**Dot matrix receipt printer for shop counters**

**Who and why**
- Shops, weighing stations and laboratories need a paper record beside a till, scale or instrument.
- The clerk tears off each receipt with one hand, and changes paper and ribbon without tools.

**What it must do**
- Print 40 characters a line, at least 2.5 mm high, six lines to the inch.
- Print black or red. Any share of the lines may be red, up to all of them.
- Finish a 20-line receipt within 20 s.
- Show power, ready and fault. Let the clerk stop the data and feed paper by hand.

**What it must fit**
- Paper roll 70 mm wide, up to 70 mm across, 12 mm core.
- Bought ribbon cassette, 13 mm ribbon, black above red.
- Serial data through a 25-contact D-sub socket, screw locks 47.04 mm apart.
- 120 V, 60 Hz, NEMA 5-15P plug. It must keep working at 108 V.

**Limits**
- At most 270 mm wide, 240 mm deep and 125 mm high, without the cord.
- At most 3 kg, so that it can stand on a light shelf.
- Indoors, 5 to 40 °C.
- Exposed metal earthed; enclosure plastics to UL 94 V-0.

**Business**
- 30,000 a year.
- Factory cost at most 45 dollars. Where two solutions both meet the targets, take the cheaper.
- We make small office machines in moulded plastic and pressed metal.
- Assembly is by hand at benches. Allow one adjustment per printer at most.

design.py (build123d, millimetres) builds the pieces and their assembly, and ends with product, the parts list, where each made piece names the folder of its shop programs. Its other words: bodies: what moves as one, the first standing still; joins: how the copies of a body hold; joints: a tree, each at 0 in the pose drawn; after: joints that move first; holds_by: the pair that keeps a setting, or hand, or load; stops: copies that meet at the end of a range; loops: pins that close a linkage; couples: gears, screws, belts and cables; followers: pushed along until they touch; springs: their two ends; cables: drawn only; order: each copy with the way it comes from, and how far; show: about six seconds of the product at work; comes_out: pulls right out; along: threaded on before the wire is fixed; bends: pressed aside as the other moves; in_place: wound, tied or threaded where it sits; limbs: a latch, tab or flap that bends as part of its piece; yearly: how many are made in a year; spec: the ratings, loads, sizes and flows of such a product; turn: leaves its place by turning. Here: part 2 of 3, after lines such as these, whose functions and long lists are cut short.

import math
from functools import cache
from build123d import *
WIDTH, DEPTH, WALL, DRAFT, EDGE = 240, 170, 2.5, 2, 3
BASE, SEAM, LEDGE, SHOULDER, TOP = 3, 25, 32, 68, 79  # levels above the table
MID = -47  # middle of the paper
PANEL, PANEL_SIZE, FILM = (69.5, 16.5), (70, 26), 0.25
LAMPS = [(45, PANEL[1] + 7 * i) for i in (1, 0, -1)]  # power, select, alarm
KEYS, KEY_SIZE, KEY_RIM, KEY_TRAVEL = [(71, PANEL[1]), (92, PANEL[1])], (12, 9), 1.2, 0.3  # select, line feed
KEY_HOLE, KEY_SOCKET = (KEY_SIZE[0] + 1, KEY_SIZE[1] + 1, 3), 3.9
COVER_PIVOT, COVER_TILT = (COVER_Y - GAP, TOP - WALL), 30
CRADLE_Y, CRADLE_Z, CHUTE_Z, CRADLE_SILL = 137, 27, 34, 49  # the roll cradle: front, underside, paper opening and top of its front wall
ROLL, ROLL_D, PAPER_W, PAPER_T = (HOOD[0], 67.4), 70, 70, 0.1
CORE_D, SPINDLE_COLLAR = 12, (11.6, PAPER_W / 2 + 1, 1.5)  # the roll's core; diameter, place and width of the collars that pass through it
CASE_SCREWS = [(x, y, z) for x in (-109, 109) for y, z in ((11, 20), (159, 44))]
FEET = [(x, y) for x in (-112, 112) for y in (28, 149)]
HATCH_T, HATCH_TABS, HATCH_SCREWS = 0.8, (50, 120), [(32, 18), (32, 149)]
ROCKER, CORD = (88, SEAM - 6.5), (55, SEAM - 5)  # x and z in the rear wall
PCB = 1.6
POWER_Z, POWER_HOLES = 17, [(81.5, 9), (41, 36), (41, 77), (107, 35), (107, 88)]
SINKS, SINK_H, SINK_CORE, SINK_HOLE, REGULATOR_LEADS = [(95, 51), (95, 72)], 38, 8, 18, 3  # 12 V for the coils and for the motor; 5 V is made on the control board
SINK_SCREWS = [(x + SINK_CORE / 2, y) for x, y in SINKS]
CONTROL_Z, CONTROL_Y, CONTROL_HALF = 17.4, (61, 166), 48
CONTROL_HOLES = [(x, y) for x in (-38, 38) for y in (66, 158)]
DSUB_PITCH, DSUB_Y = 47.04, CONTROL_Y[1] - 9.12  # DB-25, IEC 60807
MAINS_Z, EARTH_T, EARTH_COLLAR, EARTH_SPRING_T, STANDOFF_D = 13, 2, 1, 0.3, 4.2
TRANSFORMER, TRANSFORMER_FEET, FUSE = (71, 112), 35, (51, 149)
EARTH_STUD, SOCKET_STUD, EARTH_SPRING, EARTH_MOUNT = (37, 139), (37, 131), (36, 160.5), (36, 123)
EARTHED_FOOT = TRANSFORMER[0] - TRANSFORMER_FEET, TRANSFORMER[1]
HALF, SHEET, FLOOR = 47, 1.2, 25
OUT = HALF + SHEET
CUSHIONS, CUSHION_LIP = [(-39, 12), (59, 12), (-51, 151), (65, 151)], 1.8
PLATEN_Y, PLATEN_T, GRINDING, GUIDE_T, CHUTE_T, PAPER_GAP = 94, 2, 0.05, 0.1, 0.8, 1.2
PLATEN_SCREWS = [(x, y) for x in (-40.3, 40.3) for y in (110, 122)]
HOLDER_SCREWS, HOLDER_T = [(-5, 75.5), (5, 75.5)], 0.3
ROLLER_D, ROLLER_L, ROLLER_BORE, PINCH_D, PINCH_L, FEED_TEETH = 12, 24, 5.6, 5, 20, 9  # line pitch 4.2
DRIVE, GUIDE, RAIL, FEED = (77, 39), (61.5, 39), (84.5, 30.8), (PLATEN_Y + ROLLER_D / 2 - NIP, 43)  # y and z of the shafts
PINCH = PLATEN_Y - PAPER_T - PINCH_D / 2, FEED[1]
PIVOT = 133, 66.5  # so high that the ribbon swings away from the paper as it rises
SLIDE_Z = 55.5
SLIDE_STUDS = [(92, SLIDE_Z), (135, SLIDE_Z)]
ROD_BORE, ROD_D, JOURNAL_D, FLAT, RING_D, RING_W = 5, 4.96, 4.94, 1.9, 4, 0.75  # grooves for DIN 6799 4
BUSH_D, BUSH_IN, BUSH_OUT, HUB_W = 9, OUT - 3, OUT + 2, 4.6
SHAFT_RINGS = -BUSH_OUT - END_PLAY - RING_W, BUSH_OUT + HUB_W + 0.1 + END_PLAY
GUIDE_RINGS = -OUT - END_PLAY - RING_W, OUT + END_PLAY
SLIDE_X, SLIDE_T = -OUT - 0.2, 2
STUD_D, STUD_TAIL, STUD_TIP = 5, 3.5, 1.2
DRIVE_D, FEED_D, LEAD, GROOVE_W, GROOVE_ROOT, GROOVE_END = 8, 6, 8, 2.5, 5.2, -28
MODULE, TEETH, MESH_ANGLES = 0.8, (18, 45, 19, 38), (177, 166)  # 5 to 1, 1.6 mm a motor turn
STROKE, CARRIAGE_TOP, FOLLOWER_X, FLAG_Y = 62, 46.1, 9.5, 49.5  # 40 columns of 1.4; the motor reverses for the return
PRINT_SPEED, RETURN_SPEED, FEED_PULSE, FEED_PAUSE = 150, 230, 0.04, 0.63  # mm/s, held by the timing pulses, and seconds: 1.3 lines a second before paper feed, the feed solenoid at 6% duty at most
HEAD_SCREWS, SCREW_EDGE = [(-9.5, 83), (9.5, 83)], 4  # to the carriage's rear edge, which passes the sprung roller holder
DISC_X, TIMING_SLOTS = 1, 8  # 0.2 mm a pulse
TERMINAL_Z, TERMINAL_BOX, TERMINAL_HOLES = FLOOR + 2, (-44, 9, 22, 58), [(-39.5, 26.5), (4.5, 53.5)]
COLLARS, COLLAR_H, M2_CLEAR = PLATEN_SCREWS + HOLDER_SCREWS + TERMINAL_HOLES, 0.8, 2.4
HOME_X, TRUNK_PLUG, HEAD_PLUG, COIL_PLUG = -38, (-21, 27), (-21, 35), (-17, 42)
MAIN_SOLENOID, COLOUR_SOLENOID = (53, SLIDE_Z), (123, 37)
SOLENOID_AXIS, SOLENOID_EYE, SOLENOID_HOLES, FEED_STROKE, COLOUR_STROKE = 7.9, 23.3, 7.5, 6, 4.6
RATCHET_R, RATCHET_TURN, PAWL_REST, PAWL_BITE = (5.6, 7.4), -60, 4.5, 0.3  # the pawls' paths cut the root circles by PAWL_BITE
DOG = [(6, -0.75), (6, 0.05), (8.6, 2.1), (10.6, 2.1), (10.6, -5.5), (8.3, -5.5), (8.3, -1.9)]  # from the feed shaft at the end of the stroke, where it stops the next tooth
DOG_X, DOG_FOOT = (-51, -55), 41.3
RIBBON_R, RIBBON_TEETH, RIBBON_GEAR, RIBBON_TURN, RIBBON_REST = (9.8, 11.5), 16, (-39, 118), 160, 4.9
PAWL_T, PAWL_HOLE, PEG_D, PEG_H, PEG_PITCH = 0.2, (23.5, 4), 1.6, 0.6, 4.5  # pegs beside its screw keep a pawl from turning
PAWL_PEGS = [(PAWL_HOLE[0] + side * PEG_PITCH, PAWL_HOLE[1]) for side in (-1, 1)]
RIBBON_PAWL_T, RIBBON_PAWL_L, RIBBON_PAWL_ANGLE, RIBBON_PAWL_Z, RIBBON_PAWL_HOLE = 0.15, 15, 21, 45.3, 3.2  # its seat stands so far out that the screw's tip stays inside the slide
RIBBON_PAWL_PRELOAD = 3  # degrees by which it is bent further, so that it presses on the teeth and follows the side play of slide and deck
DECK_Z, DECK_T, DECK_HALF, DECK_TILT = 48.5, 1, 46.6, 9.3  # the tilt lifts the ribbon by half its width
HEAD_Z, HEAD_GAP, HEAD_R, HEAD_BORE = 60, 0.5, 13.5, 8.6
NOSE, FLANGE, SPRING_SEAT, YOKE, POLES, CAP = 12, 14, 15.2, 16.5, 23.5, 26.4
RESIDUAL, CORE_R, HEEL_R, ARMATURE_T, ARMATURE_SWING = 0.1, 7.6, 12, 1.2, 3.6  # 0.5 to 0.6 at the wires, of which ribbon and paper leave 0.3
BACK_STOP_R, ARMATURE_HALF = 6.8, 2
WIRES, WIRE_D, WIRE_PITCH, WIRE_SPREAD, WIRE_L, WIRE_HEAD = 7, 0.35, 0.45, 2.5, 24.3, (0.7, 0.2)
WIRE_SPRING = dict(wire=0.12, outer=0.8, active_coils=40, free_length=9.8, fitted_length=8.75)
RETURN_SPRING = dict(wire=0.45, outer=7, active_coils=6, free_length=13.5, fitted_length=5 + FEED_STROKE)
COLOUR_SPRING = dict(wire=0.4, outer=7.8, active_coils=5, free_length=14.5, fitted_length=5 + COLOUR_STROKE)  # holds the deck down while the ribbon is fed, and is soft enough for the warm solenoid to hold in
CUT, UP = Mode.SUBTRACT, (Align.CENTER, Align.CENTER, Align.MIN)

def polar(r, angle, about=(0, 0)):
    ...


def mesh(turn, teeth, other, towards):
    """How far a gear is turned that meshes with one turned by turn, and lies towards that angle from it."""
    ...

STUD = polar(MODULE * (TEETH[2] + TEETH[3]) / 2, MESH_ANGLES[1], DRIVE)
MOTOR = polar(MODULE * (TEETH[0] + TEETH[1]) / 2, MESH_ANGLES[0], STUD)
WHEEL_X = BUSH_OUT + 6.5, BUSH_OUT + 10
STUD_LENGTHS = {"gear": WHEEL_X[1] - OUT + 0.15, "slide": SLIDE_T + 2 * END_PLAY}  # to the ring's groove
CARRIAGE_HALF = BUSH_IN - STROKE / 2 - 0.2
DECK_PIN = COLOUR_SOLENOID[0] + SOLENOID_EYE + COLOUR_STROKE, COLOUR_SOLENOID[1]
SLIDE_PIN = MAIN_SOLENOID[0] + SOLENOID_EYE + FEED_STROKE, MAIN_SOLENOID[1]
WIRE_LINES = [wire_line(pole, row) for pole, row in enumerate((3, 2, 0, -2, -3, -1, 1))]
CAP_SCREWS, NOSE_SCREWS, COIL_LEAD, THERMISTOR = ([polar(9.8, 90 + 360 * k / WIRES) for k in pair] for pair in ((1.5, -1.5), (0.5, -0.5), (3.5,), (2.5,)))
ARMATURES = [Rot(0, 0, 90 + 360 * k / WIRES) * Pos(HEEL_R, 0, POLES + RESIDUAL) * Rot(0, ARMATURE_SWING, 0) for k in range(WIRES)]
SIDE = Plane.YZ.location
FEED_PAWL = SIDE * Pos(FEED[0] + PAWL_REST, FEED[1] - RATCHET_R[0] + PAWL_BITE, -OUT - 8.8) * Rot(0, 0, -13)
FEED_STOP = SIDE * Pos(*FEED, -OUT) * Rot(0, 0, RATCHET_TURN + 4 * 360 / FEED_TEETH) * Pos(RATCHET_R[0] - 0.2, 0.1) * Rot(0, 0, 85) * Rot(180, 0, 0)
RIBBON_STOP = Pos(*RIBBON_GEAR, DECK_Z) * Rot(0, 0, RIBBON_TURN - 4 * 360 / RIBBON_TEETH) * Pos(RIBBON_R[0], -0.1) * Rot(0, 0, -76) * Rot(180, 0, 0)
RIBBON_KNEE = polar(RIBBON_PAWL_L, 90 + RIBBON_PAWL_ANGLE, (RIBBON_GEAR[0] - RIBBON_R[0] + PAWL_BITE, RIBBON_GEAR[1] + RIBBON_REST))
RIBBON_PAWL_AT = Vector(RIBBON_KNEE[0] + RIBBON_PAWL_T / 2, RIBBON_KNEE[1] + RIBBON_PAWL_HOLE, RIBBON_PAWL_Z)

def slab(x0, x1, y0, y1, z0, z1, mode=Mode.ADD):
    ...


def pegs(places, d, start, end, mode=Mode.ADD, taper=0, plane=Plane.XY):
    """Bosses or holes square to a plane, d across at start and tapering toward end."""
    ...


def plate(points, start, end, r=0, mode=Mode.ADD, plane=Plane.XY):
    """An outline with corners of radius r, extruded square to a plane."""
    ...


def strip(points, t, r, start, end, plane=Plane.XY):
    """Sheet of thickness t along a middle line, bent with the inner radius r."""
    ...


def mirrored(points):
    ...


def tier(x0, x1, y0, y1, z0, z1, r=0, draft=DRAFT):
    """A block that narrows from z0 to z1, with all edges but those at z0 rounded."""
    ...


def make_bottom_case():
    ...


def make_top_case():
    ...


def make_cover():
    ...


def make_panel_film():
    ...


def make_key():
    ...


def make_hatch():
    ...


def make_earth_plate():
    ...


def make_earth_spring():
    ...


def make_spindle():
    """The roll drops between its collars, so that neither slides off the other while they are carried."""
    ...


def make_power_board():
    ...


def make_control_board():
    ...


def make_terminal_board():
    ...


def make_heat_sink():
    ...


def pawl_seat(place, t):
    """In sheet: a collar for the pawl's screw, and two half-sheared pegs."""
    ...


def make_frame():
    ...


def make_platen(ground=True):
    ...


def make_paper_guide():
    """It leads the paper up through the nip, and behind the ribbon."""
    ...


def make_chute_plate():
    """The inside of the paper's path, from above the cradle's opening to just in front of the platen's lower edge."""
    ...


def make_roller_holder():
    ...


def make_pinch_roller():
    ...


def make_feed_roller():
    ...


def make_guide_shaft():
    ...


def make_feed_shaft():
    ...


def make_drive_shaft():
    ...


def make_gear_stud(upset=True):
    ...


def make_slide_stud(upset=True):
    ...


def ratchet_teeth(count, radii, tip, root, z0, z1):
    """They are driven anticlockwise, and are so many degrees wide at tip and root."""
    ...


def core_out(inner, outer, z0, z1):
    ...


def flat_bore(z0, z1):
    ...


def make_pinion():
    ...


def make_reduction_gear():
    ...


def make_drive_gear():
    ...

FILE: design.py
def make_ratchet():
    with BuildPart() as ratchet:
        ratchet_teeth(FEED_TEETH, RATCHET_R, 4, 14, 0, HUB_W)
        flat_bore(0, HUB_W)
    return ratchet.part

def make_ribbon_gear():
    with BuildPart() as gear:
        ratchet_teeth(RIBBON_TEETH, RIBBON_R, 2, 21, -6, -0.3)
        pegs([(0, 0)], 8, -0.3, -0.1)
        pegs([(0, 0)], 16.4, -6, -2, CUT, 1)
        pegs([(0, 0)], 4.9, -0.1, DECK_T + 0.1)
        pegs([(0, 0)], RING_D, DECK_T, DECK_T + 1)
        pegs([(0, 0)], 4.9, DECK_T + 0.1 + RING_W, 3)
        add(tier(-2.15, 2.15, -0.75, 0.75, 3, 8, draft=1))  # blade that turns the cassette's roller
    return gear.part


def make_timing_disc():
    with BuildPart() as disc:
        with BuildSketch():
            Circle(12)
            with PolarLocations(10, TIMING_SLOTS):
                Rectangle(6, 3.5, mode=CUT)
        extrude(amount=1.2)
        pegs([(0, 0)], 5.4, 1.2, 5, taper=1)
        pegs([(0, 0)], 2.24, 0, 5, CUT)  # pressed on the knurl of the motor's 2.3 shaft
    return disc.part


# Line feed and ribbon deck


def make_feed_slide():
    z, paper = SLIDE_Z, (FEED_PAWL * Pos(*PAWL_HOLE)).position
    dog = [(FEED[0] + FEED_STROKE + back, FEED[1] + up) for back, up in DOG]
    outline = [(SLIDE_PIN[0] - 2.8, z - 2.8), (87, z - 2.8), (89, z - 4.6), (101, z - 4.6), (104, z - 2.8), (127, z - 2.8), (130, z - 4.6), (136, z - 4.6), (136, DOG_FOOT), (113, DOG_FOOT),
               (113, 36.5), (paper.Y - 7, paper.Z - 3.6), (140, paper.Z - 3.6), (147, 42), (147, z + 4.6), (87, z + 4.6), (SLIDE_PIN[0] - 2.8, z + 2.8)]
    seats = ((Plane(FEED_PAWL * Pos(*PAWL_HOLE, PAWL_T)), (-1, 1)), (Plane(RIBBON_PAWL_AT, (0, 1, 0), (1, 0, 0)), (1,)))
    with BuildPart() as slide:
        plate(outline, SLIDE_X, SLIDE_X - SLIDE_T, 1, plane=Plane.YZ)
        plate(dog, *DOG_X, plane=Plane.YZ)  # overthrow stop
        slab(SLIDE_X - SLIDE_T, DOG_X[0], dog[4][0], dog[5][0], dog[4][1], dog[6][1])
        for seat, sides in seats:
            depth, beside = SLIDE_X - SLIDE_T - seat.origin.X, [(side * PEG_PITCH, 0) for side in sides]
            pegs([(0, 0)], 5.2, depth, 0, taper=1, plane=seat)
            pegs(beside, 3, depth, 0, taper=1, plane=seat)
            add(seat.location * tier(min(0, *sides) * PEG_PITCH, PEG_PITCH, -1, 1, depth, 0, draft=1))
            pegs(beside, PEG_D, 0, -PEG_H, plane=seat)
            pegs([(0, 0)], 1.8, 0, depth + SLIDE_T, CUT, plane=seat)
        with BuildSketch(Plane.YZ.offset(SLIDE_X)):
            for (y, _), play in zip(SLIDE_STUDS, (0, 1)):  # the first slot's ends are the stops
                with Locations((y + FEED_STROKE / 2, z)):
                    SlotOverall(FEED_STROKE + STUD_D + play, STUD_D + 0.2)
            with Locations(SLIDE_PIN):
                SlotOverall(2.8, 2.2, rotation=90)
        extrude(amount=-SLIDE_T, mode=CUT)
    return slide.part


def make_pawl():
    x, y = PAWL_HOLE
    with BuildPart() as pawl:
        strip([(y, PAWL_T / 2), (PAWL_T / 2, PAWL_T / 2), (PAWL_T / 2, 6.4)], PAWL_T, 0.8, x - 3.5, x + 3.5, Plane.YZ)
        slab(0, x, 0, PAWL_T, 2.4, 6.4)
        slab(x - PEG_PITCH - 1.7, x + PEG_PITCH + 1.7, y - 2.2, y + 2.2, 0, PAWL_T)
        pegs([PAWL_HOLE], M2_CLEAR, 0, PAWL_T, CUT)
        pegs(PAWL_PEGS, PEG_D + 0.2, 0, PAWL_T, CUT)
    return pawl.part


def make_ribbon_pawl():
    peg = RIBBON_PAWL_HOLE + PEG_PITCH
    with BuildPart() as pawl:
        strip([(0, peg + 1.8), (0, 0), polar(RIBBON_PAWL_L, RIBBON_PAWL_ANGLE + RIBBON_PAWL_PRELOAD - 90)], RIBBON_PAWL_T, 0.8, -2, 2)
        pegs([(RIBBON_PAWL_HOLE, 0)], 2.3, -1, 1, CUT, plane=Plane.YZ)
        pegs([(peg, 0)], PEG_D + 0.2, -1, 1, CUT, plane=Plane.YZ)
    return pawl.part


def make_ribbon_deck():
    t, x, z, (py, pz) = DECK_T, DECK_HALF - DECK_T / 2, DECK_Z + DECK_T / 2, DECK_PIN
    back, top = PIVOT[0] + 4.5, PIVOT[1] + 4.5
    cheek = [(104, DECK_Z), (131.5, DECK_Z), (131.5, 59), (back, 62), (back, top), (128, top), (122, 62), (104, 62)]
    tail = [(130, 63), (130, 53), (134, 53), (py - 4.5, 43), (py - 4.5, pz - 4), (py + 4.5, pz - 4), (py + 4.5, 45), (back - 1, 65)]
    with BuildPart() as deck:
        strip([(-x, 53), (-x, z), (x, z), (x, 53)], t, 1, -131.5, -104, Plane.XZ)
        for side in (-1, 1):
            plate([(y, max(h, DECK_Z + 2)) for y, h in cheek], side * (DECK_HALF - t), side * DECK_HALF, 0.6, plane=Plane.YZ)
            plate([(side * 38, PLATEN_Y - 0.5), (side * 44, PLATEN_Y - 0.5), (side * 44, 106), (side * 38, 106)], DECK_Z, DECK_Z + t, 1)  # rests on the platen's shoulders
        plate(tail, DECK_HALF - t, DECK_HALF, 0.6, plane=Plane.YZ)
        with BuildSketch(Plane.YZ):
            with Locations(PIVOT):
                Circle(2.55)
            with Locations((py, pz + 1.2)):
                SlotOverall(6, 2.2, rotation=90)
            with Locations((110, 56)):
                Rectangle(6, 4)  # for the cassette's latches
        extrude(amount=HALF, both=True, mode=CUT)
        pegs([RIBBON_GEAR], 5.1, DECK_Z, DECK_Z + t, CUT)
        pawl_seat(RIBBON_STOP, t)
    return deck.part


def spring_tube(sizes):
    with BuildPart() as spring:
        Cylinder(sizes["outer"] / 2, sizes["fitted_length"], align=UP)
        Hole(sizes["outer"] / 2 - sizes["wire"])
    return spring.part


def make_return_spring():
    return spring_tube(RETURN_SPRING)


def make_colour_spring():
    return spring_tube(COLOUR_SPRING)


# Carriage and print head


def carriage_bores(x0, x1, reamed=False):
    """A bore for the front guide shaft and a fork for the rear one; the drive shaft passes clear."""
    with BuildPart() as bores:
        with BuildSketch(Plane.YZ.offset(x0)):
            with Locations(DRIVE):
                Circle(DRIVE_D / 2 + 0.5)
            with Locations(GUIDE):
                Circle(ROD_BORE / 2 - (0 if reamed else 0.15))
            with Locations((RAIL[0] + 2.5, RAIL[1])):
                SlotOverall(11, ROD_D + 0.12)
        extrude(amount=x1 - x0)
    return bores.part


def make_carriage(reamed=True):
    w, under, y0, y1, follower = CARRIAGE_HALF, CARRIAGE_TOP - 2.5, GUIDE[0] - 5, HEAD_SCREWS[0][1] + SCREW_EDGE, [(FOLLOWER_X, DRIVE[0])]
    with BuildPart() as carriage:
        slab(-w, w, y0, y1, under, CARRIAGE_TOP)
        slab(STROKE / 2 - HALF, HALF - STROKE / 2, GUIDE[0] - 3, GUIDE[0] + 3, under, CARRIAGE_TOP)  # end stops
        slab(-10, -2, FLAG_Y - 0.9, y0, under, CARRIAGE_TOP)
        add(tier(-10, -2, FLAG_Y - 0.9, FLAG_Y + 0.9, under, 34, draft=1))  # flag for the home sensor
        for side in (-1, 1):
            add(tier(side * w, side * (w - 3), y0, y1, under, RAIL[1] - 4.4, draft=0.6))
            add(tier(side * 0.85, side * 2.65, y0 + 0.5, y0 + 4, CARRIAGE_TOP, CARRIAGE_TOP + 5.6, draft=0.6))  # clip for the head's lead
        plate([(y0, DRIVE[1] - 6.5), (DRIVE[0] - 1, DRIVE[1] - 6.5), (DRIVE[0] + 2.5, FLOOR), (y0, FLOOR)], -w, w, mode=CUT, plane=Plane.YZ)
        pegs(HEAD_SCREWS, 4.8, under, under - 2.5, taper=1)
        pegs(HEAD_SCREWS, 1.8, under - 2.5, CARRIAGE_TOP, CUT)
        pegs(follower, 4.6, CARRIAGE_TOP, CARRIAGE_TOP + 1.6)
        pegs(follower, 1.94, under, CARRIAGE_TOP + 2, CUT)  # for a hardened 2 mm pin, whose end runs in the greased groove
        add(carriage_bores(-w - 1, w + 1, reamed), mode=CUT)
    return carriage.part


def wire_holes(z0, z1):
    for line in WIRE_LINES:
        pegs([(0, 0)], 0.4, z0, z1, CUT, plane=line)

def make_wire_guide(drilled=True):
    foot, screw = CARRIAGE_TOP - HEAD_Z, PLATEN_Y - HEAD_GAP - HEAD_SCREWS[0][1]
    toe = screw - 4
    with BuildPart() as guide:
        with BuildSketch(Plane.XY.offset(NOSE)):
            Circle(HEAD_R)
            with Locations((0, foot)):
                Rectangle(25, 8, align=(Align.CENTER, Align.MIN))
        extrude(amount=FLANGE - NOSE)
        pegs([(0, 0)], HEAD_BORE - 0.2, FLANGE, SPRING_SEAT)
        with BuildSketch(Plane.XY.offset(NOSE).reverse()):
            SlotOverall(10.6, 8.2, rotation=90)
        extrude(amount=NOSE - 0.8, taper=1.5)
        plate([(foot, NOSE), (foot, toe), (foot + 2, toe), (foot + 2, NOSE)], -12.5, 12.5, plane=Plane.YZ)
        add(tier(-0.8, 0.8, foot + 1, -4, NOSE, toe + 0.5, draft=1))  # web from foot to nose, against the wires' recoil
        pegs([(x, screw) for x, _ in HEAD_SCREWS], 5, -foot - 2, -HEAD_R, CUT, plane=Plane.XZ)  # room for the screws' heads and their driver
        with BuildSketch(Plane.XZ.offset(-foot)):  # slots by which the head gap is set
            with Locations(*[(x, screw - 2) for x, _ in HEAD_SCREWS]):
                SlotOverall(7.2, 2.4, rotation=90)
        extrude(amount=-2, mode=CUT)
        with BuildSketch():
            SlotOverall(6.8, 4.4, rotation=90)
        extrude(amount=SPRING_SEAT - 2, taper=0.8, mode=CUT)
        with BuildSketch():
            SlotOverall(7.6, 5.2, rotation=90)
        extrude(amount=2, mode=CUT)
        pegs(NOSE_SCREWS, 2.2, NOSE, FLANGE, CUT)
        if drilled:
            wire_holes(NOSE, SPRING_SEAT + 1)
    return guide.part


def make_head_base(drilled=True):
    with BuildPart() as base:
        pegs([(0, 0)], 2 * HEAD_R, FLANGE, POLES)
        pegs([(0, 0)], 22.6, YOKE, POLES, CUT)
        pegs([polar(CORE_R, 90 + 360 * k / WIRES) for k in range(WIRES)], 3.2, YOKE, POLES)
        pegs([(0, 0)], HEAD_BORE, FLANGE, YOKE, CUT)
        if drilled:
            pegs(CAP_SCREWS + NOSE_SCREWS, 2, FLANGE, YOKE, CUT)  # M2
    return base.part


def make_residual_sheet():
    with BuildPart() as sheet:
        with BuildSketch():
            Circle(HEAD_R)
            Circle(4.6, mode=CUT)
            for x, y in CAP_SCREWS + COIL_LEAD:
                SlotCenterPoint((1.4 * x, 1.4 * y), (x, y), 3.2, mode=CUT)
        extrude(amount=RESIDUAL)
    return sheet.part


def armature_outline(play=0):
    """From the heel, on which it rocks, to the tip that drives the wire."""
    half = [(play, 3), (-1.4 - play, 3), (-1.4 - play, ARMATURE_HALF), (-6.4, ARMATURE_HALF), (-8.4, 0.7), (-10.1, 0.7)]
    return [*[(x, y + play) for x, y in half], *[(x, -y - play) for x, y in reversed(half)]]


def make_armature():
    with BuildPart() as armature:
        plate(armature_outline(), 0, ARMATURE_T, 0.4)
    return armature.part


def make_head_cap():
    """Each armature rests against the inner edge of its pocket, so that the wire's spring keeps its heel on the rim."""
    z, lever = POLES + RESIDUAL, HEEL_R - math.sqrt(BACK_STOP_R**2 - ARMATURE_HALF**2)
    with BuildPart() as cap:
        pegs([(0, 0)], 2 * HEAD_R, z, CAP)
        pegs([(0, 0)], 2 * BACK_STOP_R + 1.8, CAP, CAP + 0.8)
        for k in range(WIRES):
            pocket = Plane(Rot(0, 0, 90 + 360 * k / WIRES) * Pos(HEEL_R, 0, z))
            plate(armature_outline(0.12), 0, ARMATURE_T + lever * math.tan(math.radians(ARMATURE_SWING)) + 0.01, mode=CUT, plane=pocket)
        pegs([(0, 0)], 2 * BACK_STOP_R, z, z + 2.1, CUT)
        pegs(CAP_SCREWS + COIL_LEAD, 2.2, z, CAP, CUT)
    return cap.part


def make_print_wire():
    with BuildPart() as wire:
        pegs([(0, 0)], WIRE_D, 0, WIRE_L)
        pegs([(0, 0)], WIRE_HEAD[0], WIRE_L - WIRE_HEAD[1], WIRE_L)
    return wire.part


def make_wire_spring():
    return spring_tube(WIRE_SPRING)


# Bought parts


def make_screw(d, length, head, high, tip=0):
    """Pan head; a tip makes it a tapping screw."""
    with BuildPart() as screw:
        Cylinder(head / 2, high, align=UP)
        fillet(screw.edges().group_by(Axis.Z)[-1], high / 2)
        pegs([(0, 0)], d, 0, tip - length)
        if tip:
            pegs([(0, 0)], d, tip - length, -length, taper=26)
        for turn in (0, 90):
            with Locations(Pos(0, 0, high) * Rot(0, 0, turn)):
                Box(head / 2, head / 9, high, mode=CUT)
    return screw.part


def make_ring(outer, inner, high):
    with BuildPart() as ring:
        Cylinder(outer / 2, high, align=UP)
        Hole(inner / 2)
    return ring.part


def make_e_ring():
    with BuildPart() as ring:
        add(make_ring(9, RING_D, 0.7))
        plate([(0, 1.67), (1.2, 1.67), (5, 2.4), (5, -2.4), (1.2, -1.67), (0, -1.67)], 0, 0.7, mode=CUT)
    return ring.part


def make_pin(length):
    with BuildPart() as pin:
        Cylinder(1, length, align=UP)  # the ridges of a grooved pin, 2.15 across, are left off
        chamfer(pin.edges().filter_by(GeomType.CIRCLE), 0.2)
    return pin.part


def make_bush():
    with BuildPart() as bush:
        pegs([(0, 0)], 13, 0, BUSH_OUT - OUT)
        pegs([(0, 0)], BUSH_D + 0.03, 0, BUSH_IN - OUT)
        Hole(2.5)
    return bush.part


def make_cushion():
    with BuildPart() as grommet:
        pegs([(0, 0)], 14, -SHEET - CUSHION_LIP, CUSHION_LIP)
        core_out(5, 8, -SHEET, 0)
        Hole(3.5)
    return grommet.part


def make_foot():
    with BuildPart() as foot:
        pegs([(0, 0)], 10, 0, -BASE, taper=15)
    return foot.part


def make_motor():
    with BuildPart() as motor:
        pegs([(0, 0)], 27.7, 0, -37.8)
        fillet(motor.edges().filter_by(GeomType.CIRCLE), 0.9)
        pegs([(0, 0)], 10, 2, -40.3)
        Hole(1.17)
        pegs([(0, -8), (0, 8)], 2.5, 0, -6, CUT)
        for x in (-9, 9):
            slab(x - 0.2, x + 0.2, -1.4, 1.4, -37.8, -41.5)
    return motor.part


def make_motor_shaft():
    with BuildPart() as shaft:
        pegs([(0, 0)], 2.3, 12, DISC_X - HALF - 2)  # the knurls at its ends, 2.45 across, are left off
    return shaft.part


def make_solenoid():
    """Its base lies on z = 0, and the plunger leaves toward +x."""
    with BuildPart() as solenoid:
        slab(-15, 15, -8, 8, 0, 14)
        slab(-13.8, 13.8, -8, 8, 1.2, 14, CUT)
        pegs([(0, SOLENOID_AXIS)], 11.4, -13.8, 13.8, plane=Plane.YZ)
        pegs([(0, SOLENOID_AXIS)], 5.6, -6, 15, CUT, plane=Plane.YZ)
        pegs([(-SOLENOID_HOLES, 0), (SOLENOID_HOLES, 0)], 3, 0, 1.2, CUT)
        pegs([(-12, 0), (-9, 0)], 1, 13, 15)  # terminals
    return solenoid.part


def make_plunger():
    with BuildPart() as plunger:
        pegs([(0, SOLENOID_AXIS)], 5.5, -6, 26, plane=Plane.YZ)
        pegs([(0, SOLENOID_AXIS)], 8.7, 20, 20.6, plane=Plane.YZ)
        pegs([(SOLENOID_EYE, 0)], 2, 0, 14, CUT)
    return plunger.part


def make_sensor():
    with BuildPart() as sensor:
        slab(-6.5, 6.5, -3, 3, 0, 11)
        slab(-2.5, 2.5, -3, 3, 3, 11, CUT)
    return sensor.part


def make_coils():
    cores = [polar(CORE_R, 90 + 360 * k / WIRES) for k in range(WIRES)]
    with BuildPart() as coils:
        pegs([(0, 0)], 22.2, YOKE, YOKE + 0.3)
        pegs([(0, 0)], HEAD_BORE, YOKE, YOKE + 0.3, CUT)
        with BuildSketch(Plane.XY.offset(YOKE)):  # notches, so that no screw's tip can reach the flex ring
            for x, y in CAP_SCREWS + NOSE_SCREWS:
                SlotCenterPoint((1.2 * x, 1.2 * y), (x, y), 2.6)
        extrude(amount=0.3, mode=CUT)
        pegs(cores, 6.2, YOKE, POLES - 0.15)
        pegs(THERMISTOR, 1.6, YOKE, YOKE + 1.2)
        pegs(COIL_LEAD, 2, YOKE, CAP + 1.5)
        pegs(cores, 3.4, YOKE, POLES, CUT)
    return coils.part


def make_guide_tip():
    with BuildPart() as tip:
        with BuildSketch():
            SlotOverall(7.4, 5, rotation=90)
        extrude(amount=2)
        wire_holes(-1, 3)
    return tip.part


def make_cassette():
    z = DECK_Z + DECK_T
    with BuildPart() as cassette:
        plate(mirrored([(38.5, 103), (38.5, 92), (45.3, 92), (45.3, 129)]), z, 65, 1.5)
        chamfer([e for e in cassette.edges().filter_by(Axis.Y) if abs(e.center().X) > 45 and e.center().Z < z + 1], 1)
        for side in (-1, 1):  # latches
            slab(side * 42.9, side * 44.1, 106, 114, z, 63.5, CUT)
            for y in (106, 113):
                slab(side * 44, side * 46, y, y + 1, z, 63.5, CUT)
            plate([(side * 45.3, 54.5), (side * 46, 57.5), (side * 45.3, 58.3)], -112.5, -107.5, plane=Plane.XZ)
        pegs([RIBBON_GEAR], 9.6, z, z + 2.3, CUT)
        pegs([RIBBON_GEAR], 6.2, z, 65, CUT)
        pegs([RIBBON_GEAR], 9.4, z + 3.8, 63.5, CUT)
        slab(-32, 42, 106, 126, z, z + 2.3, CUT)  # it stands on its rim
    return cassette.part


def make_cassette_roller():
    with BuildPart() as roller:
        pegs([(0, 0)], 6, 3.4, 19.5)
        pegs([(0, 0)], 9, 5, 14.8)
        pegs([(0, 0)], 9, 16.6, 19.5)  # knob
        slab(-2.3, 2.3, -0.85, 0.85, 3, 8.5, CUT)
    return roller.part


def make_ribbon():
    with BuildPart() as ribbon:
        slab(-38.5, 38.5, PLATEN_Y - 0.38, PLATEN_Y - 0.28, HEAD_Z - 9.75, HEAD_Z + 3.25)
    return ribbon.part


def make_paper_roll():
    return make_ring(ROLL_D, CORE_D, PAPER_W)


def make_paper_web():
    y, z = ROLL[0], ROLL[1] - 1.2 - ROLL_D / 2 - PAPER_T / 2
    with BuildPart() as web:
        strip([(y, z), (CRADLE_Y + 8, z), (CRADLE_Y - 8, FLOOR + 1), (PLATEN_Y - 0.55, FLOOR + 1), (PLATEN_Y - 0.55, 38.9)], PAPER_T, 5.5, -PAPER_W / 2, PAPER_W / 2, Plane.YZ)
    return web.part


def make_receipt():
    with BuildPart() as receipt:
        slab(-PAPER_W / 2, PAPER_W / 2, PLATEN_Y - PAPER_T, PLATEN_Y, 39, HEAD_Z + 4)
    return receipt.part


def make_transformer():
    with BuildPart() as transformer:
        slab(-29.5, 29.5, -13, 13, 0, 49)
        slab(-TRANSFORMER_FEET - 5, TRANSFORMER_FEET + 5, -6, 6, 0, 1)
        plate(mirrored([(18.5, -24), (18.5, 24)]), 11, 38, 6)
        pegs([(-TRANSFORMER_FEET, 0), (TRANSFORMER_FEET, 0)], 3.6, 0, 1, CUT)
        pegs([(x, y) for x in (-8, 8) for y in (-20, 20)], 1.5, 38, 43)  # lugs
    return transformer.part


def make_fuse_holder():
    with BuildPart() as holder:
        slab(-4, 30, -4.5, 4.5, 0, 2.5)
        slab(5, 30, -4.5, 4.5, 0, 12)
        pegs([(0, 0)], 3.2, 0, 2.5, CUT)
        pegs([(7, 0), (28, 0)], 3, 12, 15)  # lugs in their sleeves
    return holder.part


def make_rocker_housing():
    with BuildPart() as housing:
        plate(mirrored([(10.5, -7.5), (10.5, 7.5)]), 0, 2, 1)
        slab(-9.45, 9.45, -6.35, 6.35, -12.5, 0)
        plate(mirrored([(9.4, -2.6), (10.15, -3.2), (9.4, -8)]), -2.8, 2.8, plane=Plane.XZ)
        slab(-8.45, 8.45, -5.65, 5.65, -4.6, 2, CUT)
        pegs([(0, 1)], 1.3, -6.1, 6.1, CUT, plane=Plane.XZ)
        for x in (0, 7):
            slab(x - 0.4, x + 0.4, -2.4, 2.4, -20, -12.5)
    return housing.part


def make_rocker():
    with BuildPart() as rocker:
        plate([(0, 1.3), (7.8, 2.7), (7.8, -2), (-7.8, -2), (-7.8, 2.7)], -5.5, 5.5, plane=Plane.XZ)
        pegs([(0, 0)], 1.2, -6.05, 6.05, plane=Plane.XZ)
    return rocker.part


def make_strain_relief():
    with BuildPart() as relief:
        slab(-7, 7, -7, 7, -6.5, 3)
        slab(-7, 7, -7, 7, -2.8, 0.05, CUT)
        slab(-5, 5, -5, 5, -3, 1)
        pegs([(0, 0)], 11, 3, 24, taper=3)
        for z in (7, 11, 15, 19):
            core_out(3.9, 6, z, z + 1.5)
        Hole(3.1)
    return relief.part


def make_plug():
    with BuildPart() as plug:  # NEMA 5-15P
        plate(mirrored([(13, -18.7), (13, 8.3)]), 0, 26, 5)
        pegs([(0, -5.2)], 13, 26, 46, taper=6)
        for x in (-6.35, 6.35):
            slab(x - 0.76, x + 0.76, -3.17, 3.17, -17.5, 0)
        pegs([(0, -11.89)], 4.75, 0, -20.6)
    return plug.part


def make_earth_lug():
    with BuildPart() as lug:
        add(make_ring(5.7, 3.2, 0.75))
        slab(2, 6, -1.5, 1.5, 0, 0.75)
        pegs([(0, 1.65)], 4.3, 5.2, 15, plane=Plane.YZ)
    return lug.part


def make_socket():
    """DB-25: the board's edge lies along x, and the mouth faces +y."""
    with BuildPart() as socket:
        slab(-26.5, 26.5, -12, 0.8, 0, 12.5)
        pegs([(side * DSUB_PITCH / 2, DSUB_Y - CONTROL_Y[1]) for side in (-1, 1)], 3, 0, -2.6)  # board locks
        plate(mirrored([(18.2, 2.3), (19.6, 10.1)]), -0.8, -7, 2, plane=Plane.XZ)
        pegs([(2.77 * (i - n / 2), z) for n, z in ((12, 7.62), (11, 4.78)) for i in range(n + 1)], 1.1, -2, -7, CUT, plane=Plane.XZ)
        with BuildSketch(Plane.XZ.offset(-0.8)):
            with Locations((-DSUB_PITCH / 2, 6.2), (DSUB_PITCH / 2, 6.2)):
                RegularPolygon(2.7, 6)
                Circle(1.42, mode=CUT)  # 4-40 UNC
        extrude(amount=-5.8)
    return socket.part


def make_regulator():
    with BuildPart() as regulator:  # TO-220
        slab(-1.3, 0, -5, 5, 5.5, SINK_HOLE + 2.8)
        slab(-4.5, 0, -5, 5, 5.5, 14.6)
        pegs([(0, SINK_HOLE)], 3.7, -2, 0, CUT, plane=Plane.YZ)
        for y in (-2.54, 0, 2.54):
            slab(-REGULATOR_LEADS - 0.25, 0.25 - REGULATOR_LEADS, y - 0.65, y + 0.65, 0, 5.5)
    return regulator.part


def make_lamp():
    with BuildPart() as lamp:
        pegs([(0, 0)], 5, 6, 13.6)
        fillet(lamp.edges().group_by(Axis.Z)[-1], 2.45)
        pegs([(0, 0)], 5.8, 0, 6)
    return lamp.part


def make_switch():
    with BuildPart() as switch:
        slab(-3, 3, -3, 3, 0, 3.5)
        pegs([(0, 0)], 3.6, 2 - KEY_TRAVEL, 3.5, CUT)
    return switch.part


def make_button():
    with BuildPart() as button:
        pegs([(0, 0)], 3.5, 2, 13)
    return button.part


M = Pos(MID, 0, 0)
HEAD = M * Pos(-STROKE / 2, PLATEN_Y - HEAD_GAP, HEAD_Z) * Rot(90, 0, 0)
FLIP = Rot(0, 180, 0)


def across(x, place, turn=0, way=1):
    """On an axis across the mechanism, with the piece's z to the right (way 1) or left (way -1)."""
    return M * SIDE * Pos(*place, x) * Rot(0, 0, turn) * Rot(90 - 90 * way, 0, 0)


def rear(place):
    return Pos(place[0], DEPTH, place[1]) * Rot(-90, 0, 0)


MAIN, COLOUR = across(-OUT, MAIN_SOLENOID, 0, -1), across(OUT, COLOUR_SOLENOID)
PLUG = Pos(-20, 235, 18.7) * SIDE

if __name__ == "__main__":
    screw_29, screw_22, screw_22s = make_screw(2.9, 9.5, 5.5, 2.4, 2.3), make_screw(2.2, 6.5, 4.2, 1.8, 1.7), make_screw(2.2, 4.5, 4.2, 1.8, 1.7)
    m2 = {length: make_screw(2, length, 4, 1.6) for length in (3, 4, 6, 12)}
    m3 = {length: make_screw(3, length, 5.6, 2.4) for length in (3, 6)}
    e_ring, bush, solenoid, plunger, pawl, lamp = make_e_ring(), make_bush(), make_solenoid(), make_plunger(), make_pawl(), make_lamp()
    lock_washer, solenoid_seats = make_ring(6, 3.2, 0.4), [place * Pos(x, 0, -SHEET) * FLIP for place in (MAIN, COLOUR) for x in (-SOLENOID_HOLES, SOLENOID_HOLES)]
    drive_turn = 90 - 360 * (FOLLOWER_X - STROKE / 2 - GROOVE_END) / LEAD
    stud_turn = mesh(drive_turn, TEETH[3], TEETH[2], MESH_ANGLES[1])
    motor_turn = mesh(stud_turn, TEETH[1], TEETH[0], MESH_ANGLES[0])
    main_pull, colour_pull = MAIN * Pos(FEED_STROKE, 0), COLOUR * Pos(COLOUR_STROKE, 0)
    ribbon_gear = M * Pos(*RIBBON_GEAR, DECK_Z) * Rot(0, 0, RIBBON_TURN)
    power, earth, terminal, post = POWER_Z + PCB, MAINS_Z + EARTH_T, TERMINAL_Z + PCB, FLOOR + CUSHION_LIP - 0.2
    earth_seats = Pos(*EARTH_STUD, earth + 0.75), Pos(*EARTH_SPRING, earth + EARTH_SPRING_T), Pos(*EARTHED_FOOT, earth + 1), Pos(*SOCKET_STUD, earth + 0.75)
    guide_shaft, slide_stud = make_guide_shaft(), make_slide_stud()
    assembly = Compound(children=[
        make_bottom_case(),  # Bottom case-1
        make_top_case(),  # Top case-1
        make_cover(),  # Cover-1
        Pos(*PANEL, LEDGE - FILM) * make_panel_film(),  # Panel film-1
        *[Pos(*p, power + 13 - KEY_SOCKET) * make_key() for p in KEYS],  # Key
        *[Pos(*p, power) * make_switch() for p in KEYS],  # Key switch
        *[Pos(*p, power) * make_button() for p in KEYS],  # Switch button
        *[Pos(*p, power) * lamp for p in LAMPS[:2]],  # Green lamp
        Pos(*LAMPS[2], power) * lamp,  # Red lamp-1
        *[Pos(*p, BASE) * make_foot() for p in FEET],  # Foot
        make_hatch(),  # Hatch-1
        Pos(0, 0, MAINS_Z) * make_earth_plate(),  # Earth plate-1
        Pos(*HATCH_SCREWS[1], BASE) * make_ring(STANDOFF_D, 3, earth - BASE),  # Standoff-1
        Pos(*EARTH_SPRING, earth) * make_earth_spring(),  # Earth spring-1
        *[Pos(*p, earth) * make_earth_lug() for p in (EARTH_STUD, SOCKET_STUD)],  # Earth lug
        Pos(*TRANSFORMER, earth) * make_transformer(),  # Transformer-1
        Pos(*FUSE, MAINS_Z) * make_fuse_holder(),  # Fuse holder-1
        rear(ROCKER) * make_rocker_housing(),  # Power switch-1
        rear(ROCKER) * Pos(0, 0, 1) * Rot(0, -10, 0) * make_rocker(),  # Rocker-1
        rear(CORD) * make_strain_relief(),  # Strain relief-1
        PLUG * make_plug(),  # Mains plug-1
        Pos(0, 0, POWER_Z) * make_power_board(),  # Power board-1
        *[Pos(*p, power) * make_heat_sink() for p in SINKS],  # Heat sink
        *[Pos(*p, power) * make_regulator() for p in SINKS],  # Regulator
        Pos(MID, 0, CONTROL_Z) * FLIP * make_control_board(),  # Control board-1
        Pos(MID, CONTROL_Y[1], CONTROL_Z - PCB) * FLIP * make_socket(),  # Data socket-1
        M * make_frame(),  # Frame-1
        *[M * Pos(*p, FLOOR) * make_cushion() for p in CUSHIONS],  # Cushion
        *[M * Pos(*p, post) * make_ring(11, 3.7, 0.8) for p in CUSHIONS],  # Cushion washer
        *[across(side * OUT, p, 0, side) * bush for p in (DRIVE, FEED) for side in (-1, 1)],  # Bush
        M * make_paper_guide(),  # Paper guide-1
        M * make_platen(),  # Platen-1
        M * make_chute_plate(),  # Chute plate-1
        M * make_roller_holder(),  # Roller holder-1
        across(0, PINCH) * make_pinch_roller(),  # Pinch roller-1
        across(-12, PINCH) * make_pin(24),  # Pinch axle-1
        across(0, FEED, RATCHET_TURN, -1) * make_feed_shaft(),  # Feed shaft-1
        across(0, FEED) * make_feed_roller(),  # Feed roller-1
        across(-BUSH_OUT - 0.1, FEED, RATCHET_TURN, -1) * make_ratchet(),  # Ratchet-1
        *[across(0, p) * guide_shaft for p in (GUIDE, RAIL)],  # Guide shaft
        across(0, PIVOT) * guide_shaft,  # Pivot rod-1
        across(0, DRIVE, drive_turn) * make_drive_shaft(),  # Drive shaft-1

        *[across(x + 0.025, p, -90) * e_ring for p, rings in ((GUIDE, GUIDE_RINGS), (PIVOT, GUIDE_RINGS), (DRIVE, SHAFT_RINGS)) for x in rings],  # E-ring
        *[across(-x - 0.025, FEED, -90, -1) * e_ring for x in SHAFT_RINGS],  # E-ring
        M * Pos(*RIBBON_GEAR, DECK_Z + DECK_T + 0.125) * Rot(0, 0, 180) * e_ring,  # E-ring
        *[across(x + 0.025, RAIL, 180) * e_ring for x in GUIDE_RINGS],  # E-ring
        across(OUT + STUD_LENGTHS["gear"] + 0.025, STUD, -90) * e_ring,  # E-ring
        *[across(-OUT - STUD_LENGTHS["slide"] - 0.025, p, -90, -1) * e_ring for p in SLIDE_STUDS],  # E-ring
        across(BUSH_OUT + 0.1, DRIVE, drive_turn) * make_drive_gear(),  # Drive gear-1
        across(BUSH_OUT, STUD, stud_turn) * make_reduction_gear(),  # Reduction gear-1
        across(OUT, STUD) * make_gear_stud(),  # Gear stud-1
        across(WHEEL_X[0] - 0.7, MOTOR, motor_turn) * make_pinion(),  # Pinion-1
        across(HALF, MOTOR) * make_motor(),  # Motor-1
        across(HALF, MOTOR) * make_motor_shaft(),  # Motor shaft-1
        across(DISC_X - 0.6, MOTOR) * make_timing_disc(),  # Timing disc-1
        M * Pos(0, 0, TERMINAL_Z) * make_terminal_board(),  # Terminal board-1
        *[M * Pos(*p, FLOOR) * make_ring(5, 2.7, 2) for p in TERMINAL_HOLES],  # Board spacer
        M * Pos(DISC_X, MOTOR[0], terminal) * make_sensor(),  # Timing sensor-1
        M * Pos(HOME_X, FLAG_Y, terminal) * Rot(0, 0, 90) * make_sensor(),  # Home sensor-1
        M * Pos(-STROKE / 2, 0) * make_carriage(),  # Carriage-1
        M * Pos(FOLLOWER_X - STROKE / 2, DRIVE[0], CARRIAGE_TOP - 4.4) * make_pin(6),  # Follower pin-1
        HEAD * make_wire_guide(),  # Wire guide-1
        HEAD * make_guide_tip(),  # Guide tip-1
        HEAD * make_head_base(),  # Head base-1
        HEAD * make_coils(),  # Head coils-1
        HEAD * Pos(0, 0, POLES) * make_residual_sheet(),  # Residual sheet-1
        HEAD * make_head_cap(),  # Head cap-1
        *[HEAD * place * make_armature() for place in ARMATURES],  # Armature
        *[HEAD * line.location * make_print_wire() for line in WIRE_LINES],  # Print wire
        *[HEAD * line.location * Pos(0, 0, WIRE_L - WIRE_HEAD[1] - WIRE_SPRING["fitted_length"]) * make_wire_spring() for line in WIRE_LINES],  # Wire spring
        MAIN * solenoid,  # Feed solenoid-1
        COLOUR * solenoid,  # Colour solenoid-1
        main_pull * plunger,  # Feed plunger-1
        colour_pull * plunger,  # Colour plunger-1
        main_pull * Pos(SOLENOID_EYE, 0, 0.3) * make_pin(14),  # Link pin-1
        colour_pull * Pos(SOLENOID_EYE, 0, -3.2) * make_pin(14),  # Link pin-2
        MAIN * Pos(15, 0, SOLENOID_AXIS) * Rot(0, 90, 0) * make_return_spring(),  # Return spring-1
        COLOUR * Pos(15, 0, SOLENOID_AXIS) * Rot(0, 90, 0) * make_colour_spring(),  # Colour spring-1
        M * make_feed_slide(),  # Feed slide-1
        *[across(-OUT, p, 0, -1) * slide_stud for p in SLIDE_STUDS],  # Slide stud
        M * FEED_PAWL * pawl,  # Pawl-1
        M * FEED_STOP * pawl,  # Pawl-2
        M * RIBBON_STOP * pawl,  # Pawl-3
        M * Pos(*RIBBON_KNEE, RIBBON_PAWL_Z) * make_ribbon_pawl(),  # Ribbon pawl-1
        M * make_ribbon_deck(),  # Ribbon deck-1
        ribbon_gear * make_ribbon_gear(),  # Ribbon gear-1
        M * make_cassette(),  # Ribbon cassette-1
        ribbon_gear * make_cassette_roller(),  # Cassette roller-1
        M * make_ribbon(),  # Ribbon-1
        across(0, ROLL) * Pos(0, -0.2) * make_spindle(),  # Spindle-1
        across(-PAPER_W / 2, ROLL) * Pos(0, -1.2) * make_paper_roll(),  # Paper roll-1
        M * make_paper_web(),  # Paper web-1
        M * make_receipt(),  # Receipt-1
        *[Pos(x, y, z - WALL) * FLIP * screw_29 for x, y, z in CASE_SCREWS],  # Case screw
        *[M * Pos(*p, post + 0.8) * screw_29 for p in CUSHIONS],  # Mounting screw
        *[Pos(*p, power) * screw_29 for p in POWER_HOLES],  # Mounting screw
        *[M * Pos(*p, CONTROL_Z - PCB) * FLIP * screw_29 for p in CONTROL_HOLES],  # Mounting screw
        Pos(*EARTH_MOUNT, earth) * screw_29,  # Mounting screw
        Pos(TRANSFORMER[0] + TRANSFORMER_FEET, TRANSFORMER[1], earth + 1) * screw_29,  # Mounting screw
        Pos(*FUSE, MAINS_Z + 2.5) * screw_29,  # Mounting screw
        Pos(*HATCH_SCREWS[0], BASE - HATCH_T) * FLIP * screw_22,  # Hatch screw-1
        Pos(*HATCH_SCREWS[1], BASE - HATCH_T) * FLIP * make_screw(3, 5, 5.7, 1.65),  # Bonding screw-1
        *[place * lock_washer for place in (*earth_seats, *solenoid_seats)],  # Lock washer
        *[place * Pos(0, 0, 0.4) * m3[6] for place in earth_seats],  # Earth screw
        *[place * Pos(0, 0, 0.4) * m3[3] for place in solenoid_seats],  # Solenoid screw
        *[Pos(*p, power + SINK_HOLE) * Rot(0, -90, 0) * Pos(0, 0, 1.3) * m3[6] for p in SINKS],  # Sink screw, thread lock
        *[Pos(*p, POWER_Z) * FLIP * m3[6] for p in SINK_SCREWS],  # Sink screw, thread lock
        *[M * Pos(*p, FLOOR + GUIDE_T + PLATEN_T + CHUTE_T) * m2[6] for p in PLATEN_SCREWS],  # Frame screw, thread lock
        *[M * Pos(*p, terminal) * m2[6] for p in TERMINAL_HOLES],  # Frame screw, thread lock
        *[M * Pos(*p, FLOOR + HOLDER_T) * m2[3] for p in HOLDER_SCREWS],  # Leaf screw, thread lock
        *[M * place * Pos(*PAWL_HOLE, PAWL_T) * m2[3] for place in (FEED_STOP, RIBBON_STOP)],  # Leaf screw, thread lock
        *[across(OUT, polar(8, a, MOTOR)) * make_screw(2.5, 4, 5, 2.1) for a in (90, -90)],  # Motor screw, thread lock
        *[M * Pos(x - STROKE / 2, y, CARRIAGE_TOP + 2) * screw_22 for x, y in HEAD_SCREWS],  # Head screw
        *[HEAD * Pos(*p, NOSE) * FLIP * m2[4] for p in NOSE_SCREWS],  # Nose screw, thread lock
        *[HEAD * Pos(*p, CAP) * m2[12] for p in CAP_SCREWS],  # Cap screw, thread lock
        M * FEED_PAWL * Pos(*PAWL_HOLE) * FLIP * screw_22s,  # Pawl screw-1
        M * Pos(RIBBON_PAWL_AT) * Rot(0, -90, 0) * Pos(0, 0, RIBBON_PAWL_T) * screw_22s,  # Pawl screw-2
    ])


def copies(name, first, last=0):
    return [f"{name}-{n}" for n in (range(first, last + 1) if last else range(1, first + 1))]


def locked(name, *numbers):
    return copies(f"{name}, thread lock", *numbers)


def made(material, finish, *names, **more):
    return {name: {"folder": name.lower().replace(" ", "_"), "material": material, "finish": finish, **more} for name in names}


def bought(what, finish, material, grams, *names, **more):
    return {name: {"bought": what, "finish": finish, "material": material, "grams": grams, **more} for name in names}


def threads(d, pitch, *ends):
    return [{"male": False, "d": d, "pitch": pitch, "from": list(a), "to": list(b)} for a, b in ends]


def put(names, way, travel=30):
    return {"put": [names] if isinstance(names, str) else names, "from": way, "travel": travel}


def axle(name, on, place, **more):
    return {"name": name, "type": "hinge", "on": on, "moves": name, "at": [MID, *place], "axis": RIGHT, **more}


def slider(name, on, at, axis, travel, **more):
    return {"name": name, "type": "slide", "on": on, "moves": name, "at": at, "axis": axis, "range": [0, travel], **more}


def wire(d, colour, *points):
    """A lead through places in the case, or (body, place)."""
    points = [p if isinstance(p[0], str) else ("case", p) for p in points]
    ways = [Vector(*points[min(i + 1, len(points) - 1)][1]) - Vector(*points[max(i - 1, 0)][1]) for i in range(len(points))]
    return {"d": d, "finish": f"{colour} plastic", "through": [[body, list(p), list(way.normalized())] for (body, p), way in zip(points, ways)]}


def print_line():
    return [{"move": {"motor": LINE_TURNS * k / 4, **{f"armature {n}": strike * (k % 2) for n, strike in zip(PINS, STRIKES)}}, "seconds": STROKE / PRINT_SPEED / 4, "steady": True} for k in range(1, 5)]


def line_feed(line, pause=0.05):
    """Each pull of the main solenoid steps paper and ribbon by one tooth; the backstops hold them while the spring returns the pawls."""
    return [{"move": {"main plunger": FEED_STROKE, "feed": 360 * line / FEED_TEETH + OVERTRAVEL, "ribbon drive": 360 * line / RIBBON_TEETH + OVERTRAVEL}, "seconds": FEED_PULSE, "steady": True},
            {"move": {"main plunger": 0}, "seconds": pause}]


def spot(place, *at):
    return list((place * Pos(*at)).position)


def heading(place, *way):
    return list((place * Pos(*way)).position - place.position)


RIGHT, LEFT, BACK, FRONT, ABOVE, BELOW = [1, 0, 0], [-1, 0, 0], [0, 1, 0], [0, -1, 0], [0, 0, 1], [0, 0, -1]
SHELL, PINS = "#d9d4c5 plastic", range(1, WIRES + 1)
RATIO = TEETH[1] * TEETH[3] / (TEETH[0] * TEETH[2])
LINE_TURNS = 360 * RATIO * STROKE / LEAD
FLIGHTS = [HEAD_GAP - PAPER_T + line.origin.Z for line in WIRE_LINES]  # the paper stops each wire; the ribbon between them counts as no thickness
STRIKES = [math.degrees(flight / (HEEL_R - math.hypot(*spot(line.location, 0, 0, WIRE_L)[:2]))) for flight, line in zip(FLIGHTS, WIRE_LINES)]
OVERTRAVEL = 5.5  # degrees by which a pawl pushes its wheel past the backstop
LUGS, TERMINALS = Pos(*TRANSFORMER, MAINS_Z + EARTH_T + 43), TERMINAL_Z + PCB
HOOKS, HOOK_BEND = {"left hook": -1, "right hook": 1}, 5
COVER_WAY, CARRIAGE_BACK = [0, *polar(1, COVER_TILT)], {"move": {"motor": 0}, "seconds": STROKE / RETURN_SPEED, "steady": True}
HEAD_PIECES = ["Wire guide-1", "Guide tip-1", "Head base-1", "Head coils-1", "Residual sheet-1", "Head cap-1", *locked("Nose screw", 2), *locked("Cap screw", 2), *copies("Wire spring", WIRES)]
MOTOR_TYPE = "brushed DC motor 385, 12 V, 9500 rpm, double-ended shaft with knurled ends, with suppression capacitor"
FEED_TYPE, COLOUR_TYPE = "pull solenoid 12 V, 20 W at 6% duty, frame 30 x 16 x 14, 4.5 N at 6 mm", "pull solenoid 12 V, 5 W at 25% duty, frame 30 x 16 x 14, 1.6 N at 5 mm"  # the second is held in at 7 V, 1.7 W, while a red line prints
SOLENOID_THREADS = threads(3, 0.5, *[((x, 0, 0), (x, 0, 1.2)) for x in (-SOLENOID_HOLES, SOLENOID_HOLES)])

product = {
    "name": "Dot matrix receipt printer",
    "yearly": 30000,
    "pieces": {
        **made("ABS V0", SHELL, "Bottom case", "Top case", "Cover"),
        **made("ABS V0", "grey plastic", "Key", "Spindle"),
        **made("PET", SHELL, "Panel film"),
        **made("PET", "clear", "Residual sheet"),
        **made("FR4", "green", "Power board", "Control board", "Terminal board"),
        **made("aluminium 6063-T6", "aluminium", "Heat sink"),
        **made("galvanised steel DX51D", "zinc steel", "Hatch", "Earth plate", "Frame", "Chute plate", "Ribbon deck"),
        **made("steel DC01", "blackened steel", "Platen", "Armature"),
        **made("stainless spring steel 301", "stainless steel", "Earth spring", "Roller holder", "Pawl", "Ribbon pawl", "Paper guide", flexible=True),
        **made("free-cutting steel 11SMnPb30", "steel", "Guide shaft", "Feed shaft", "Drive shaft"),
        **made("free-cutting steel 11SMnPb30", "steel", "Pivot rod", folder="guide_shaft"),
        **made("cold-heading steel C10C", "zinc steel", "Gear stud", "Slide stud", set=True),
        **made("acetal (POM)", "white plastic", "Pinion", "Drive gear", "Ratchet", "Ribbon gear", "Feed slide", "Pinch roller"),
        **made("acetal (POM)", "black plastic", "Carriage", "Timing disc"),
        **made("PA6", "white plastic", "Reduction gear"),
        **made("PA6-GF30", "black plastic", "Wire guide", "Head cap"),
        **made("rubber NBR", "black rubber", "Feed roller"),
        **made("sintered steel", "steel", "Head base"),
        **made("spring steel", "steel", "Print wire", "Wire spring", "Return spring", "Colour spring"),
        **{name: {"bought": size} for size, names in {
            "TAPPING 2.9x9.5": ["Case screw", "Mounting screw"], "TAPPING 2.2x6.5": ["Head screw", "Hatch screw"], "TAPPING 2.2x4.5": ["Pawl screw"],
            "ISO7380 M3x5": ["Bonding screw"], "STANDOFF M3x12": ["Standoff"], "ISO7045 M3x6": ["Earth screw", "Sink screw, thread lock"], "ISO7045 M3x3": ["Solenoid screw"],
            "ISO7045 M2.5x4": ["Motor screw, thread lock"], "ISO7045 M2x12": ["Cap screw, thread lock"], "ISO7045 M2x6": ["Frame screw, thread lock"],
            "ISO7045 M2x4": ["Nose screw, thread lock"], "ISO7045 M2x3": ["Leaf screw, thread lock"], "DIN6799 4": ["E-ring"]}.items() for name in names},
        **bought("grooved pin ISO 8742, centre grooves, 2 x 24", "steel", "steel", 0.6, "Pinch axle"),
        **bought("grooved pin ISO 8745, half-length grooves, 2 x 14", "steel", "steel", 0.35, "Link pin"),
        **bought("hardened dowel pin ISO 8734 A, 2 m6 x 6", "steel", "steel", 0.15, "Follower pin"),
        **bought("self-adhesive rubber foot 10 x 3, 1.5 kg", "black rubber", "rubber", 0.3, "Foot"),
        **bought("rubber grommet 10 x 7, for a 10 mm hole in a panel of 1 to 1.3", "black rubber", "rubber NBR", 0.6, "Cushion"),
        **bought("large washer ISO 7093 M3.5, 3.7 x 11 x 0.8", "zinc steel", "steel", 0.5, "Cushion washer"),
        **bought("toothed lock washer DIN 6798 A 3.2", "zinc steel", "steel", 0.05, "Lock washer"),
        **bought("nylon spacer sleeve 2.7 x 5 x 2", "white plastic", "PA6", 0.03, "Board spacer"),
        **bought("flanged sintered bush 5 x 9 x 5, flange 13 x 2", "bronze", "sintered bronze SINT-A50, oil-soaked", 2.4, "Bush"),
        **bought(MOTOR_TYPE, "zinc steel", "steel", 75, "Motor", threads=threads(2.5, 0.45, *[((0, y, 0), (0, y, -3)) for y in (-8, 8)])),
        **bought(MOTOR_TYPE, "steel", "steel", 2, "Motor shaft"),
        **bought(FEED_TYPE, "zinc steel", "steel", 26, "Feed solenoid", threads=SOLENOID_THREADS), **bought(FEED_TYPE, "steel", "steel", 6, "Feed plunger"),
        **bought(COLOUR_TYPE, "zinc steel", "steel", 26, "Colour solenoid", threads=SOLENOID_THREADS), **bought(COLOUR_TYPE, "steel", "steel", 6, "Colour plunger"),
        **bought("slotted optical sensor, 5 mm gap", "black plastic", "PC", 0.6, "Timing sensor", "Home sensor"),
        **bought("set of seven wound coils, 12 ohm, 12 V pulsed, and a thermistor, on a flex ring with a 10-way lead 110 long", "copper", "copper", 7, "Head coils"),
        **bought("ceramic wire jewel, 7 holes 0.4 at 0.45", "white", "ceramic", 0.2, "Guide tip"),
        **bought("ribbon cassette 13 mm, black and red", "black plastic", "ABS", 20, "Ribbon cassette"),
        **bought("ribbon cassette 13 mm, black and red", "black plastic", "ABS", 0.9, "Cassette roller"),
        **bought("ribbon cassette 13 mm, black and red", "black fabric", "fabric", 0.1, "Ribbon", flexible=True),
        **bought("paper roll 70 x 70, core 12", "white paper", "paper", 195, "Paper roll", prop=True),
        **bought("paper roll 70 x 70, core 12", "white paper", "paper", 0.5, "Paper web", flexible=True, prop=True),
        **bought("free end of the paper", "white paper", "paper", 0.2, "Receipt"),
        **bought("mains transformer EI 57, 120 V to 14 V, 25 VA, with thermal fuse and insulated lugs", "dark grey paint", "steel", 620, "Transformer"),
        **bought("covered fuse holder with 5 x 20 fuse T 0.4 A 250 V, sleeved lugs", "black plastic", "PA6 V0", 4, "Fuse holder"),
        **bought("snap-in mains rocker switch, 6 A 250 V, cut-out 19.2 x 13", "black plastic", "pa66", 2.8, "Power switch"),
        **bought("snap-in mains rocker switch, 6 A 250 V, cut-out 19.2 x 13", "black plastic", "pa66", 0.9, "Rocker"),
        **bought("strain relief moulded on the mains cord, for a 10 mm slot", "black plastic", "PVC", 3, "Strain relief"),
        **bought("moulded mains plug NEMA 5-15P with 1.8 m of three-core cord, 10 A", "black plastic", "PVC", 128, "Mains plug"),
        **bought("insulated crimp eyelet for an M3 earth stud", "tin", "copper", 0.5, "Earth lug"),
        **bought("D-sub socket, 25 contacts, right angle, board locks, 4-40 screw locks", "zinc steel", "PBT-GF30 V0", 14, "Data socket"),
        **bought("voltage regulator LM1085-ADJ, TO-220, 3 A, set to 12 V, losing 2 W", "black plastic", "epoxy", 2, "Regulator"),
        **bought("green LED 5 mm on a nylon spacer", "green plastic", "epoxy", 0.3, "Green lamp"),
        **bought("red LED 5 mm on a nylon spacer", "red plastic", "epoxy", 0.3, "Red lamp"),
        **bought("tactile key switch, 6 square and 13 high, 1.6 N", "black plastic", "pa6", 0.3, "Key switch", "Switch button"),
    },
